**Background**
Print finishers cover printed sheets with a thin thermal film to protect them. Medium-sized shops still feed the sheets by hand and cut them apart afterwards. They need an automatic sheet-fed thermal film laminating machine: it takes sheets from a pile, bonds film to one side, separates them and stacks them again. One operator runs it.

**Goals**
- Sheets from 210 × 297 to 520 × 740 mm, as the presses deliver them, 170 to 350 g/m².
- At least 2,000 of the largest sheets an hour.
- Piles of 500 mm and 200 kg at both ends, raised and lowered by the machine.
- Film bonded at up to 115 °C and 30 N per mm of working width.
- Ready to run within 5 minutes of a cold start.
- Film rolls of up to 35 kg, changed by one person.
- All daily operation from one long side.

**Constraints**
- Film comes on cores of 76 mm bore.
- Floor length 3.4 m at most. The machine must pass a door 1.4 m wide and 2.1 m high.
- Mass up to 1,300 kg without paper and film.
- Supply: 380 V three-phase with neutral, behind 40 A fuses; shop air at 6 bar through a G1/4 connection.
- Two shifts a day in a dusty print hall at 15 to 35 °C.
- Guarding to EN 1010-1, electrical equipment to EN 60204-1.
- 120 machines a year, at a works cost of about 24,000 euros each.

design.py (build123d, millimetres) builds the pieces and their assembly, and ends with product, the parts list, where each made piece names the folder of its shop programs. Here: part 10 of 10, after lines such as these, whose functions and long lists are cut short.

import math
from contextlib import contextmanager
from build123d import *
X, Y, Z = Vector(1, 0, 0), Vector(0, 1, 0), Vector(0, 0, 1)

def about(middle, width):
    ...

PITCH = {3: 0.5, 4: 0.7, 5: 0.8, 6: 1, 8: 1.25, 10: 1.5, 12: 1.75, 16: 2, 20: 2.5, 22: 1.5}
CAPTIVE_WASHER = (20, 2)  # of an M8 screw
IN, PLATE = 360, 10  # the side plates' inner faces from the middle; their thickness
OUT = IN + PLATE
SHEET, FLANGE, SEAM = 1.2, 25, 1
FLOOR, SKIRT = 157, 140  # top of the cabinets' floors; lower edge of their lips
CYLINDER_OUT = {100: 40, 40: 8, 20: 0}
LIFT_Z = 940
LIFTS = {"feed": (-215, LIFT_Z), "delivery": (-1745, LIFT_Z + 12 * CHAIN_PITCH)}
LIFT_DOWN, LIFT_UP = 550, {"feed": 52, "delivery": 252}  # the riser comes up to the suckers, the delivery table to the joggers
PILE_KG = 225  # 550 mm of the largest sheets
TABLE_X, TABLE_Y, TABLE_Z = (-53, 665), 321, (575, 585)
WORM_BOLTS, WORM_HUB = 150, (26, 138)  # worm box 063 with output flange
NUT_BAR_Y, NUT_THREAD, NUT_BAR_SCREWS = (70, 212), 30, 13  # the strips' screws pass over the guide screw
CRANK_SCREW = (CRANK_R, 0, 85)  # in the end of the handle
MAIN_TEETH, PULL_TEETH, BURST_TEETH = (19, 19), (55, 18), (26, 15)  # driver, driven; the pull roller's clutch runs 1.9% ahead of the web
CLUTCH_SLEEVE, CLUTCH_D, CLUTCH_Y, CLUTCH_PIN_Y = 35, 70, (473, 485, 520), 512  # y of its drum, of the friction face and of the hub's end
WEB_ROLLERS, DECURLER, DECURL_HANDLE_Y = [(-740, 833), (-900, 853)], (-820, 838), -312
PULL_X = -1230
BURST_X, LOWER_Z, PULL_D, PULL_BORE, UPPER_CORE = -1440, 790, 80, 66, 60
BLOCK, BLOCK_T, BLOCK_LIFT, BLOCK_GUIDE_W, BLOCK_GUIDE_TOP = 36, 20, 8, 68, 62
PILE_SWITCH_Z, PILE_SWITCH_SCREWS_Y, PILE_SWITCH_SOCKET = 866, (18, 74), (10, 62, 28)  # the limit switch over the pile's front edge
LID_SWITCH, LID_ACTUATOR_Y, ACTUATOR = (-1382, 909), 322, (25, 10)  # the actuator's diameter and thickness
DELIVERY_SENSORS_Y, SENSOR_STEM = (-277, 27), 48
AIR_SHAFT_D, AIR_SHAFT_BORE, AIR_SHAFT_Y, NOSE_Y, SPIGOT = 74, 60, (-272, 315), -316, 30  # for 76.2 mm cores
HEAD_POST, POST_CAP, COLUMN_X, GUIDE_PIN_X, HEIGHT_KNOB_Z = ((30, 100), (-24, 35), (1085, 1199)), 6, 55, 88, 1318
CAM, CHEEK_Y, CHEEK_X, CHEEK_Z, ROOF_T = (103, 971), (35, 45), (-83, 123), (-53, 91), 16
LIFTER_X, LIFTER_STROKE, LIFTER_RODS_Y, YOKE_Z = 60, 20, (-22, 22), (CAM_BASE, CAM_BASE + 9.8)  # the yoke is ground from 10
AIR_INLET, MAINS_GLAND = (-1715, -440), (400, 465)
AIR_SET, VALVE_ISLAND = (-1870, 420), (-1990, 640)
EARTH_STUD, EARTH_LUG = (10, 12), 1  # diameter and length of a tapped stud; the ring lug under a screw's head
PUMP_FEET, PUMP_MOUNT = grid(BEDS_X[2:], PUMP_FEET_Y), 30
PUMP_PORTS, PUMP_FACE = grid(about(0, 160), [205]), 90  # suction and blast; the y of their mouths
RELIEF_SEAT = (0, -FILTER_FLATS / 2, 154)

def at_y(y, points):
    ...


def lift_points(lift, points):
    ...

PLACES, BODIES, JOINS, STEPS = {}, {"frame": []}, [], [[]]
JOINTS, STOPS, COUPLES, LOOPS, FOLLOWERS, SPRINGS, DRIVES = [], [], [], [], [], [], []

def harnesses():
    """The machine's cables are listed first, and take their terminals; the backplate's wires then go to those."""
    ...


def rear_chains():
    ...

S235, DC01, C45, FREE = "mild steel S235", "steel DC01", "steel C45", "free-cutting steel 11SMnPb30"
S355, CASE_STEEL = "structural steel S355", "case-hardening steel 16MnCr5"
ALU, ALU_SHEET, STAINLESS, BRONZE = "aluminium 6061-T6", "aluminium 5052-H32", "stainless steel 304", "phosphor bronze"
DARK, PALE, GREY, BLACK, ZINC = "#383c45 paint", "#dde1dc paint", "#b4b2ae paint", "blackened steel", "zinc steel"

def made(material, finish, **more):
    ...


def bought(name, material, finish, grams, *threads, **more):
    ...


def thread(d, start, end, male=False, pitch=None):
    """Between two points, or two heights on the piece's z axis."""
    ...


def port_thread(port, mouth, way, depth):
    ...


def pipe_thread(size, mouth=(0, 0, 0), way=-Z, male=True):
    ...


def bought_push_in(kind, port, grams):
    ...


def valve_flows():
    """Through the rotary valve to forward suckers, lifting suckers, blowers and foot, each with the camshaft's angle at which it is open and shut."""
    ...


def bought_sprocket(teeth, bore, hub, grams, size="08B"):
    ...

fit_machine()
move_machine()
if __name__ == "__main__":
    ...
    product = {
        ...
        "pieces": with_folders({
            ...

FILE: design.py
            "Lift motor hub": bought("worm gear motor 063 with output flange, ratio 100, 0.37 kW brake motor with thermal contact, 400 V", "cast iron and bronze", "steel", 900),
            "Feed hood rim": made(DC01, PALE),
            "Delivery hood rim": made(DC01, PALE),
            "Feed hood face": made(DC01, PALE),
            "Delivery hood face": made(DC01, PALE),
            "Hood post": made(FREE, ZINC, threads=[thread(5, 1 - PLATE, -2, True)]),
            "Riser bearer": made("pine", "pine"),
            "Riser deck": made("plywood", "plywood"),
            "Wood screw": {"bought": "WOOD 5x50", "finish": "brass"},
            "Paper pile": bought("pile of printed sheets 487 x 304", "card", "#e6e3ec paint", 6500, prop=True),
            "Guide strip": made(C45, ZINC),
            "Side guide": made(S235, ZINC),
            "Guide block": made(S235, ZINC),
            "Guide nut bar": made(S235, ZINC, threads=[thread(16, *about(sum(NUT_BAR_Y) / 2, NUT_THREAD))]),
            "Guide screw": made(C45, BLACK, threads=[thread(16, 0, IN - 0.2, True)]),
            "Bevel box": bought("flanged bevel gearbox 1:1, hollow shafts 14", "aluminium", "aluminium", 900),
            "Bevel hub": bought("flanged bevel gearbox 1:1, hollow shafts 14", C45, "steel", 110, thread(6, (0, 7, 41), (0, 12, 41))),
            "Crank shaft": made(C45, "chrome"),
            "Crank bush": bought("snap-in bearing bush 14 x 20", "PA6", "black plastic", 3),
            "Crank": bought("balanced crank with handle, bore 14", "bakelite", "black plastic", 140, thread(6, (0, 7, 10), (0, 17, 10)), thread(8, CRANK_SCREW, tuple(Vector(CRANK_SCREW) - Z * 20))),
            "Heated shell": made(C45, "chrome"),
            "Heated roller disc": made(S355, BLACK),
            "Roller shroud": made(DC01, BLACK),
            "Idle journal": made(S355, BLACK),
            "Drive journal": made(S355, BLACK),
            "Heated roller housing": made(S235, BLACK),
            "Bearing cap": made(S235, BLACK),
            "Wave spring": bought("bearing preload wave spring for a 110 bore, 0.6 thick, free height 4.5", "spring steel", BLACK, 8),
            "Coil tube": made(STAINLESS, "stainless steel"),
            "Induction coil": bought("internal induction heating coil 190 x 520, 380 V 12 kW, with thermal cut-out", "copper", "copper", 14000, thread(6, (0, 15, 270), (0, 25, 270))),
            "Coil arm": made(S235, ZINC),
            "Pressure core": made(S235, "steel"),
            "Pressure cover": made("silicone", "#a8433c rubber"),
            "Upper roller cover": made("rubber NBR", "dark grey rubber"),
            "Pull roller": made(S235, "chrome"),
            "Block spring": made("spring steel", BLACK),
            "Lifter spring": made("spring steel", BLACK),
            "Feeler spring": made("spring steel", BLACK),
            "Pressure hub": made(S235, "steel"),
            "Pressure axle": made(C45, "steel"),
            "Nip arm": made(S235, DARK),
            "Axle spacer": made(FREE, "steel"),
            "Pivot bush": bought("sintered bush 35 x 44 x 20", "sintered bronze", "bronze", 76),
            "Nip pivot": made(C45, BLACK),
            "Ram eye": made(C45, BLACK, threads=[thread(12, -3.5, -18, True)]),
            "Ram bar": made("alloy steel 42CrMo4", "steel"),
            "Main motor": bought("foot-mounted helical geared motor, 400 V 1.5 kW, 40 rpm, with 1024-line encoder", "cast iron", "blue paint", 39000),
            "Motor sprocket": bought_sprocket(MAIN_TEETH[0], 35, 70, 2700, "16B"),
            "Heated roller sprocket": bought_sprocket(MAIN_TEETH[1], 55, 84, 2250, "16B"),
            "Pull drive sprocket": bought_sprocket(PULL_TEETH[0], 55, 84, 2500),
            "Burst drive sprocket": bought_sprocket(BURST_TEETH[0], CLUTCH_SLEEVE, 56, 640),
            "Roller sprocket": bought_sprocket(BURST_TEETH[1], 20, 45, 341),
            "Clutch sprocket": bought_sprocket(PULL_TEETH[1], CLUTCH_SLEEVE, 56, 400),
            "Slip clutch": bought("shaft-mounted friction slip clutch for continuous slip, 2 to 12 N m, bore 20, keyed sleeve 35", "steel", BLACK, 1070),
            "Main chain": bought("roller chain 16B-1, 74 pitches", "steel", BLACK, 5100),
            "Pull chain": bought("roller chain 08B-1, 188 pitches", "steel", BLACK, 1670),
            "Burst chain": bought("roller chain 08B-1, 56 pitches", "steel", BLACK, 490),
            "Feed lift chain": bought("roller chain 08B-1, 150 pitches", "steel", BLACK, 1330),
            "Delivery lift chain": bought("roller chain 08B-1, 174 pitches", "steel", BLACK, 1550),
            "Rear lift chain": bought("roller chain 08B-1, open, cut to 94 pitches for the feed lift and 106 for the delivery", "steel", BLACK, 890),
            "Cylinder beam": made(S235, DARK),
            "Feed roller": made(C45, "chrome"),
            "Feed plate": made(STAINLESS, "stainless steel"),
            "Web plate": made(STAINLESS, "stainless steel"),
            "Web plate rib": made(STAINLESS, "stainless steel"),
            "Nip guard": made(DC01, DARK),
            "Feed guard": made("PC", "clear"),
            "Pile switch": bought("roller-lever limit switch, 1 NC with positive opening, 24 V, M12 socket, trips at 12 deg of 70", "zinc", "black plastic", 110,
                                  *[thread(5, (0, y, 0), (7, y, 0)) for y in PILE_SWITCH_SCREWS_Y]),
            "Pull nip guard": made(DC01, DARK),
            "Exit guard": made(DC01, DARK),
            "Roller hood": made(ALU_SHEET, "aluminium"),
            "Scrap tray": made(ALU_SHEET, "aluminium"),
            "Rock shaft": made(S235, ZINC),
            "Gate finger": made(S235, ZINC),
            "Rock lever": made(S235, ZINC),
            "Clevis": made(FREE, ZINC, threads=[thread(8, -2.5, -12, True)]),
            "Cylinder shelf": made(S235, ZINC),
            "Guide roller": made(ALU, "#45423e paint"),
            "Spreader roller": made(ALU, "#45423e paint"),
            "Decurl bar": made(C45, "chrome", threads=[thread(8, (0, -20, DECURL_HANDLE_Y), (0, -4, DECURL_HANDLE_Y))]),
            "Decurl handle": bought("lever handle M8, 100 long, with ball knob 25", S235, "black plastic", 70, thread(8, 0, -12, True)),
            "Decurl clamp": made(S235, ZINC),
            "Burst roller": made(S235, "steel"),
            "Burst roller cover": made("rubber PU", "dark grey rubber"),
            "Idle stub": made(C45, "steel"),
            "Drive stub": made(C45, "steel"),
            "Clutch stub": made(C45, "steel"),
            "Upper roller core": made(ALU, "aluminium"),
            "Upper roller axle": made(C45, "steel"),
            "Wheel axle": made(C45, "chrome"),
            "Burst arm": made(S235, ZINC),
            "Block guide": made(S235, DARK, threads=[thread(12, 44, BLOCK_GUIDE_TOP)]),
            "Guide spacer": made(S235, DARK),
            "Bearing block": made(BRONZE, "bronze"),
            "Pressure knob": bought("fluted hand knob 58 with stud M12 x 90", "bakelite", "black plastic", 160, thread(12, 0, 90, True)),
            "Lock nut": made(FREE, "chrome", threads=[thread(12, 0, 46)]),
            "Thumb screw": made(FREE, "chrome", threads=[thread(12, 0, 40, True)]),
            "Feed wheel": made(ALU, "aluminium"),
            "Wheel tyre": made("rubber PU", "#d8d9d2 rubber"),
            "Exit belt": bought("elastic flat belt 30 x 1.2, 535 long unstretched, finger-spliced on the machine", "rubber PU", "#1f6b4a rubber", 24),
            "Skew holder": made(ALU, "aluminium"),
            "Skew arm": made(ALU, "aluminium"),
            "Skew wheel": made("rubber PU", "dark grey rubber"),
            "Shoulder screw": bought("shoulder screw 8 x 12, M6", "steel", BLACK, 12, thread(6, 0, -9, True)),
            "Sensor clamp": made(ALU, "aluminium"),
            "Lid": made("PC", "clear"),
            "Notch cover": made(STAINLESS, "stainless steel"),
            "Lid hinge": made(ALU, "aluminium"),
            "Lid switch": bought("non-contact safety switch, 2 NC, 24 V, M8 socket", "PBT", "red plastic", 45),
            "Lid actuator": bought("coded pot magnet 25 x 10 for a guard interlock, tapped M5", "stainless steel", "red paint", 30, thread(5, 0, ACTUATOR[1])),
            "Sensor rail": made(ALU, "aluminium", threads=[thread(12, (0, y, -10), (0, y, 10)) for y in DELIVERY_SENSORS_Y]),
            "Sensor stem": made(ALU, "aluminium", threads=[thread(12, 3.5, 20, True), thread(12, -SENSOR_STEM, 20 - SENSOR_STEM, pitch=1)]),
            "End tie": made(ALU, "#6d7074 paint"),
            "Jogger bar": made(S235, "chrome"),
            "Jogger slider": made(ALU, "black paint"),
            "Jogger plate": made(ALU, "aluminium"),
            "Stop rod clamp": made(ALU, "aluminium"),
            "Stop rod": made(S235, "chrome"),
            "Back stop slider": made(ALU, "black paint"),
            "Back stop": made(ALU_SHEET, "aluminium"),
            "Unwind stand": made(S235, "#6d7074 paint"),
            "Cover bar": made(S235, "#6d7074 paint"),
            "Unwind cover rim": made(DC01, PALE),
            "Unwind cover back": made(DC01, PALE),
            "Unwind housing": made(S235, "chrome"),
            "Unwind spindle": made(C45, "chrome"),
            "Powder brake": bought("magnetic powder brake 12 N m, hollow shaft 20, 24 V 24 W", "steel", "aluminium", 2500),
            "Powder brake hub": bought("magnetic powder brake 12 N m, hollow shaft 20, 24 V 24 W", "steel", "steel", 500),
            "Air shaft tube": made(S235, "#9a948f paint"),
            "Twin lug strip": made(ALU, "#6f6a66 paint"),
            "Single lug strip": made(ALU, "#6f6a66 paint"),
            "Lug spring": made("spring steel", BLACK, flexible=True),
            "Bladder": bought("air shaft bladder 47 x 527 with steel end plugs and a stem tapped M12, 6 bar", "rubber NBR", "black rubber", 330, thread(12, NOSE_Y + 4, NOSE_Y + 19)),
            "Air shaft nose": made(S235, "#8c817b paint"),
            "Air valve": bought("air shaft inflation valve M12 with bonded seal", "brass", "nickel", 14, thread(12, 0, -12, True)),
            "Upright": made(S235, DARK),
            "Tool hub": made(ALU, "chrome"),
            "Slitter arm": made(ALU, "chrome"),
            "Slitter slide": made(ALU, "chrome"),
            "Slitter stay": made(ALU, "chrome"),
            "Arm knob": bought("knurled thumb screw 22, M6 x 10", "steel", "chrome", 28, thread(6, 0, -10, True)),
            "Perforator arm": made(ALU, "chrome"),
            "Tool boss": made(ALU, "chrome"),
            "Tool spindle": made(C45, "steel"),
            "Slitter blade": made("tool steel D2", "bright steel"),
            "Perforating wheel": made("tool steel D2", "bright steel"),
            "Blade clamp": made(FREE, "chrome"),
            "Blade guard": made(ALU, "chrome"),
            "Bar block": made(ALU, GREY),
            "Carriage": made(ALU, GREY),
            "Carriage cap": made(ALU, GREY),
            "Head arm": made(ALU, GREY),
            "Post cap": made(ALU, GREY),
            "Height screw": made(FREE, BLACK, threads=[thread(12, -74, -10, True)]),
            "Height knob": bought("studded hand knob 75, bore 14", "bakelite", "black plastic", 150, thread(6, (0, 7, 10), (0, 18, 10))),
            "Head column": made(FREE, "chrome", threads=[thread(12, 30, 103), thread(16, -4, -ROOF_T, True)]),
            "Guide pin": made(C45, "chrome"),
            "Valve cheek": made(ALU, GREY),
            "Servo cheek": made(ALU, GREY),
            "Head roof": made(ALU, GREY, threads=[thread(16, (COLUMN_X - CAM[0], 0, CHEEK_Z[1]), (COLUMN_X - CAM[0], 0, CHEEK_Z[1] - ROOF_T))]),
            "Head cover": made(DC01, GREY),
            "Head cover side": made(DC01, GREY),
            "Manifold": made(ALU, "black paint"),
            "Hose barb": bought("hose barb 7, M8", "brass", "brass", 8, thread(8, 0, -6, True)),
            "Large hose barb": bought("hose barb 19, M16", "brass", "nickel", 48, thread(16, 0, -6, True)),
            "Camshaft": made(C45, "steel"),
            "Servo mount": made(ALU, "black paint"),
            "Valve body": made("cast iron", "#b9b5ae paint"),
            "Cock": bought("plug cock M8 with 7 mm hose tail and wing handle, 10 bar", "brass", "nickel", 28, thread(8, 0, -6, True)),
            "Cock plug": bought("plug cock M8 with 7 mm hose tail and wing handle, 10 bar", "acetal (POM)", "black plastic", 2),
            "Valve rotor": made(BRONZE, "bronze"),
            "Handwheel": made(ALU, "chrome"),
            "Eccentric": made("alloy steel 42CrMo4", BLACK),
            "Eccentric washer": made(FREE, BLACK),
            "Feeler cam": made(CASE_STEEL, BLACK),
            "Lifter cam": made(CASE_STEEL, BLACK),
            "Eccentric strap": made(BRONZE, "bronze"),
            "Forward lever": made(S235, BLACK),
            "Lever hub": made(BRONZE, "bronze"),
            "Slide rod": made("bearing steel 100Cr6", "chrome"),
            "Rod block": made(ALU, "black paint"),
            "Forward slider": made(ALU, "black paint"),
            "Lifter guide": made(ALU, "aluminium"),
            "Linear bush": bought("linear ball bush LM10LUU, 10 x 19 x 55, greased and sealed", "bearing steel 100Cr6", "steel", 62),
            "Lifter yoke": made(C45, BLACK),
            "Lifter foot": made(ALU, "black paint"),
            "Forward sucker tube": made(FREE, BLACK),
            "Lifter sucker tube": made(FREE, BLACK),
            "Forward sucker": made(ALU, "black paint"),
            "Lifter sucker": made(ALU, "black paint"),
            "Suction cup": bought("flat rubber sucker 36, neck 10", "rubber NBR", "#c9c6c2 rubber", 4),
            "Feeler foot": made(C45, BLACK),
            "Foot nozzle": made(ALU, "black paint"),
            "Rear bar": made(C45, "chrome"),
            "Blower holder": made(ALU, "black paint"),
            "Blower stem": made(FREE, BLACK),
            "Sheet stripper": made("spring steel", BLACK),
            "Blower": made("PA6", "#ecdcb4 plastic"),
            "Steadier arm": made(ALU, "black paint"),
            "Steadier pad": made(S235, BLACK),
            "Pump mount": bought("rubber buffer 40 x 30, stud and socket M8", "rubber NR", "black rubber", 70, thread(8, 0, -16, True), thread(8, PUMP_MOUNT, PUMP_MOUNT - 10)),
            "Feeder pump": bought("dry vane vacuum and pressure pump 40 m3/h, 0.6 bar, 1.5 kW, 400 V", "cast iron", "grey paint", 35000, *[pipe_thread("G3/4", p, -Y, False) for p in at_y(PUMP_FACE, PUMP_PORTS)]),
            "Pump filter": bought("in-line air filter with paper cartridge, 45 m3/h, -1 to 2 bar, G3/4 to 19 mm hose, side port G1/2", "aluminium", "black paint", 480, pipe_thread("G3/4"), pipe_thread("G1/2", RELIEF_SEAT, Y, False)),
            "Relief valve": bought("adjustable relief valve G1/2, 0.1 to 0.8 bar, disc reversible for vacuum or pressure", "brass", "brass", 190, pipe_thread("G1/2")),
            "Hose bulkhead": bought("bulkhead hose elbow 19, M22 x 1.5, with a push-lock tail", "brass", "nickel", 150, thread(22, -SHEET, 6, True)),
            "Hose clip": bought("worm drive hose clip 20 to 32", "stainless steel", "chrome", 16),
            "Mains gland": bought("snap-in cable gland 32 with strain relief, for 13 to 18 mm", "PA6", "black plastic", 25),
            "Grommet": bought("membrane grommet for a 32 mm hole, lines of 5 to 25 mm", "rubber EPDM", "black rubber", 2),
            "Cable bush": bought("push-in cable bush for a 20 mm hole", "rubber EPDM", "black rubber", 1),
            "Earth stud": bought("weld stud 10 x 12 with an internal thread M6, ISO 13918 IT", "steel", "copper", 5, thread(6, EARTH_STUD[1], 2)),
            "Air inlet": bought("bulkhead fitting G1/4 female to push-in 8, M22 x 1.5", "brass", "nickel", 70, thread(22, 0, -14, True), port_thread("G1/4", (0, 0, -16), Z, 13)),
            "Air set": bought("lockable dump and soft start valve, filter, regulator with gauge, lubricator and 24 V pressure switch, push-in 8, 10 bar", "aluminium", "aluminium", 740),
            "Valve island": bought("valve island, four 5/2 solenoid valves with push-in ports and exhaust throttles, 24 V 3 W each, M12 socket", "aluminium", "aluminium", 900),
            "Air elbow 8": bought_push_in("swivel elbow", "G1/8", 20),
            "Air tee 8": bought_push_in("swivel tee", "G1/8", 26),
            "Air elbow 4": bought_push_in("swivel elbow", "M5", 9),
            "Air tee 4": bought_push_in("swivel tee", "M5", 12),
            "Backplate": made(ALU_SHEET, "aluminium"),
            "Spacer": bought("spacer 14 x 6.6 x 12", "steel", ZINC, 11),
            "DIN rail": bought("DIN rail TS 35 x 7.5, 450 long", "steel", ZINC, 150),
            "Cable duct": bought("slotted wiring duct 30 x 100 with push rivets, 457 long", "PVC", "grey plastic", 235),
            "Circuit breaker": bought("circuit breaker, 3 poles, 400 V, curve K, 2 to 25 A", "PA66", "white plastic", 204),
            "Power supply": bought("rail power supply 230 V to 24 V 5 A", "aluminium", "aluminium", 432),
            "Safety relay": bought("safety relay, two channels, 24 V", "PA66", "yellow plastic", 193),
            "Contactor": bought("contactor, 3 poles and a mirror contact, 25 A, coil 24 V with suppressor", "PA66", "grey plastic", 254),
            "Controller": bought("programmable controller, 24 V, with pulse and analogue outputs, type K inputs and RS485", "PC-ABS V0", "dark grey plastic", 415),
            "Brake amplifier": bought("powder brake current amplifier 24 V 2 A", "PA66", "green plastic", 180),
            "Terminal strip": bought("strip of rail terminals with bridges and screen clamps: 56 three-tier ones of 2.5 mm2 with two type K pairs, a partition, "
                                     "two-tier ones of 4 mm2, N and PE blocks, and five covered ones of 16 mm2", "PA66", "grey plastic", 1240),
            "Inverter": bought("vector frequency inverter 400 V 1.5 kW with brake output and safe torque off", "PC-ABS V0", "dark grey plastic", 1400),
            "Servo drive": bought("servo drive 230 V 0.4 kW with safe torque off", "PC-ABS V0", "black plastic", 1000),
            "Induction generator": bought("induction heating generator 380 V 12 kW", "aluminium", "aluminium", 6500),
            "Filter fan": bought("filter fan 148, cut-out 124, 24 V 6 W", "ABS", "light grey plastic", 1000),
            "Isolator handle": bought("padlockable door-coupling handle with door interlock, snap-on, 22 mm hole, 6 mm shaft", "PA6", "red plastic", 60),
            "Isolator": bought("rail-mounted isolator, 3 poles, 400 V 40 A, with 6 mm extension shaft", "PA66", "grey plastic", 150),
            "Door lock": bought("quarter-turn cabinet lock, 22 mm hole, with detent", "zinc", "chrome", 55, thread(22, -SHEET, -18, True)),
            "Door lock spindle": bought("quarter-turn cabinet lock, 22 mm hole, with detent", "zinc", "chrome", 25, thread(6, -33.6, -22)),
            "Door lock tongue": bought("tongue of a quarter-turn lock, 45 long", "steel", ZINC, 20),
            "Bearing 608 inner ring": {"bought": "BEARING 608"},
            "Bearing 608 outer ring": {"bought": "BEARING 608"},
            "Bearing 6002 inner ring": {"bought": "BEARING 6002"},
            "Bearing 6002 outer ring": {"bought": "BEARING 6002"},
            "Bearing 6208 inner ring": {"bought": "BEARING 6208"},
            "Bearing 6208 outer ring": {"bought": "BEARING 6208"},
            "Bearing 6212 inner ring": {"bought": "BEARING 6212"},  # with C4 play, shields and grease for 180 C
            "Bearing 6212 outer ring": {"bought": "BEARING 6212"},
            "Bearing 6804 inner ring": {"bought": "BEARING 6804"},
            "Bearing 6804 outer ring": {"bought": "BEARING 6804"},
            "Button screw M5x10": {"bought": "ISO7380 M5x10", "finish": ZINC},
            "Button screw M5x16": {"bought": "ISO7380 M5x16", "finish": ZINC},
            "Button screw M6x10": {"bought": "ISO7380 M6x10", "finish": ZINC},
            "Button screw M8x16": {"bought": "ISO7380 M8x16", "finish": ZINC},
            "Cap screw M5x25": {"bought": "ISO4762 M5x25"},
            "Cap screw M6x16": {"bought": "ISO4762 M6x16"},
            "Cap screw M6x25": {"bought": "ISO4762 M6x25"},
            "Cap screw M6x45": {"bought": "ISO4762 M6x45"},
            "Cap screw M8x25": {"bought": "ISO4762 M8x25"},
            "Washer screw M8x20": bought("socket cap screw with captive washer, DIN 6900, wide series, M8 x 20", "steel", "steel", 17, thread(8, 0, CAPTIVE_WASHER[1] - 20, True)),
            "Cap screw M10x20": {"bought": "ISO4762 M10x20"},
            "Cap screw M10x25": {"bought": "ISO4762 M10x25"},
            "Cap screw M12x30": {"bought": "ISO4762 M12x30"},
            "Clinch nut M5": {"bought": "CLINCH M5"},
            "Countersunk screw M5x20": {"bought": "ISO10642 M5x20", "finish": ZINC},
            "Countersunk screw M6x20": {"bought": "ISO10642 M6x20", "finish": ZINC},
            "Countersunk screw M10x25": {"bought": "ISO10642 M10x25", "finish": ZINC},
            "Dowel 6x32": {"bought": "ISO2338 6x32"},
            "Dowel 8x24": {"bought": "ISO2338 8x24"},
            "Dowel 10x90": {"bought": "ISO2338 10x90"},
            "Circlip 60": bought("shaft circlip DIN 471 60 x 2", "spring steel", BLACK, 13, flexible=True),
            "Flange nut M12": bought("serrated flange nut M12, class 8, DIN 6923", "steel", ZINC, 22, thread(12, 0, 12)),
            "Thin nut M12x1": {"bought": "ISO4035 M12x1", "finish": "nickel"},
            "Thin nut M20": {"bought": "ISO4035 M20", "finish": BLACK},
            "Spring pin": bought("slotted spring pin ISO 8752 4.5 x 24, heavy duty", "spring steel", BLACK, 2),
            "Key 5x5x28": bought("parallel key DIN 6885 A 5 x 5 x 28", C45, "steel", 5),
            "Key 6x6x25": bought("parallel key DIN 6885 A 6 x 6 x 25", C45, "steel", 7),
            "Key 8x7x28": bought("parallel key DIN 6885 A 8 x 7 x 28", C45, "steel", 12),
            "Key 8x7x80": bought("parallel key DIN 6885 A 8 x 7 x 80", C45, "steel", 33),
            "Key 16x10x63": bought("parallel key DIN 6885 A 16 x 10 x 63", C45, "steel", 75),
            "Set screw M6x6": {"bought": "ISO4026 M6x6"},
            "Washer M8": {"bought": "ISO7089 M8", "finish": ZINC},
        }),
        "bodies": BODIES, "joins": JOINS, "order": STEPS[0],
        "joints": JOINTS, "stops": STOPS, "loops": LOOPS, "couples": COUPLES, "followers": FOLLOWERS, "springs": SPRINGS, "drives": DRIVES,
        # Supplies: mains 380 V three-phase with neutral, 31 A behind the building's 40 A fuses, 5G10 through the gland in the far floor to the terminal strip X,
        #   the isolator Q0 and five breakers; 24 V, 5 A, from the rail supply G1, earthed at one point; shop air, 6 bar, at the bulkhead in the near floor.
        # Induction coil, 12 kW: F1 25 A, K7, generator U5, 2 x 10 mm2 litz. Both probes' limit thermostats and the coil's cut-out are in series with K7's coil;
        #   the probes' thermocouples go to the controller A1.
        # Main motor, 1.5 kW: F2 6 A, K1, inverter U1, 4G1.5 screened; the feed roller and the head follow its encoder. Pump, 1.5 kW: F3 4 A, K2, 4G1.5.
        # Lift motors, 0.37 kW: F4 4 A; 4G1 each, and 4 x 0.75 for brake and thermal contact. Delivery: the reversing pair K5 and K6. Feed: K3 and inverter U2,
        #   which creeps at 4 mm/s, in steps of 0.4 mm, while the head feeds. The pile switch breaks U2's line for raising, past the controller.
        # Feed roller and suction head, 0.4 kW at 230 V: F5 6 A, K4, drives U3 and U4, a hybrid cable each; the head's follows the two large hoses.
        # 24 V: powder brake (1 A, by amplifier A3), two filter fans, four valves, pressure switch, thirteen sensors, touch panel, counter, and four control stations.
        # Four stop buttons and the lid switch are in series, in two channels, on the safety relay A2. It drops all contactors, the torque of servo drives and
        #   inverters, and the valves; the nip opens.
        # Earth: 10 mm2 from the strip to a screw in the frame and a stud in the far cabinet, 6 mm2 to studs on the door and both consoles, a core to each motor.
        "harnesses": harnesses(),
        "cables": rear_chains(),
        "tools": [{"on": f"Pile table-{k + 1}", "at": [lift_points(lift, [(295, 0)])[0][0], 0, TABLE_Z[1]], "payload_kg": PILE_KG} for k, lift in enumerate(LIFTS)],
        "show": [
            {"move": {"feed pile": -300, "nip": -CYLINDER_OUT[100], "burst nip": -CYLINDER_OUT[40], "slitter.turn": 60, "perforator.turn": 60}, "seconds": 0.9},
            {"move": {"carriage": 250, "delivery pile": 200, "slitter.slide": -100, "perforator.slide": 150}, "seconds": 0.8},
            {"move": {"carriage": 0, "slitter.turn": -20, "perforator.turn": -20}, "seconds": 0.7},
            {"move": {"feed pile": 0, "nip": 0, "burst nip": 0, "gate": -CYLINDER_OUT[40]}, "seconds": 0.8},
            {"move": {"heated roller": 360, "camshaft": 1080, "feed roller": -1730, "air shaft": 360, "film roller 1": 1920, "film roller 2": 1920,
                      "web roller 1": 1920, "web roller 2": 1920, "exit wheels": 2400, "delivery pile": 100, "near jogger": 10, "far jogger": 10}, "seconds": 3, "steady": True},
        ],

        "spec": {
            "size": [3035, 1204, 1681], "grams": 1000000, "volts": 380, "watts": 17000,
            "hot": {"Heated shell-1": 130, "Induction coil-1": 150, "Induction generator-1": 55},
            "mates": [["Near side plate-1", "UCFL 204 frame", [PULL_X, -OUT, LOWER_Z], [0, -1, 0]], ["Unwind spindle-1", "shaft seat 6208"],
                      ["Unwind housing-1", "housing seat 6208"], ["Feed lift shaft-1", "keyed shaft 25", [LIFTS["feed"][0], OUT + sum(WORM_HUB) / 2, LIFT_Z], [0, 1, 0]], ["Deck-1", "22 hole"],
                      ["Servo mount-1", "planetary square 60 mount"], ["Air inlet-1", "G1/4 port"], ["Drive journal-1", "shaft seat 6212"],
                      ["Heated roller housing-1", "housing seat 6212"]],
            "work": [{"drive": "nip", "by": "fluid", "out": "nip", "travel": CYLINDER_OUT[100], "newtons": 8000, "rated": 9400},  # 33 N/mm across the sheet
                     *[{"drive": f"{lift} pile", "by": "motor", "out": f"{lift} pile", "travel": LIFT_DOWN + up, "newtons": PILE_KG * 9.81, "rated": 3860}
                       for lift, up in LIFT_UP.items()],
                     *[{"drive": "camshaft", "by": "motor", "out": out, "travel": stroke, "newtons": 20, "rated": 12000}
                       for out, stroke in (("forward slider", 50), ("lifter", LIFTER_STROKE))],
                     *[{"drive": rod, "by": "fluid", "out": rocker, "travel": 7.5, "newtons": moment, "rated": 685}
                       for rod, rocker, moment in (("gate", "gate shaft", 1000), ("burst nip", "burst rocker", 32000))],
                     {"drive": "crank", "by": "hand", "out": "side guide", "travel": PITCH[16], "newtons": 100}],  # in one turn
            "flows": [{"of": "air", "bar": 6, "in": [*AIR_INLET, FLOOR - 10], "out": [VALVE_ISLAND[0], -OUT - 16, VALVE_ISLAND[1] - 5], "bore": 5}, *valve_flows()],
            "loads": [{"on": f"Pile table-{k}", "newtons": PILE_KG * 9.81} for k in (1, 2)] + [{"on": "Air shaft tube-1", "newtons": 400}],
        },
    }
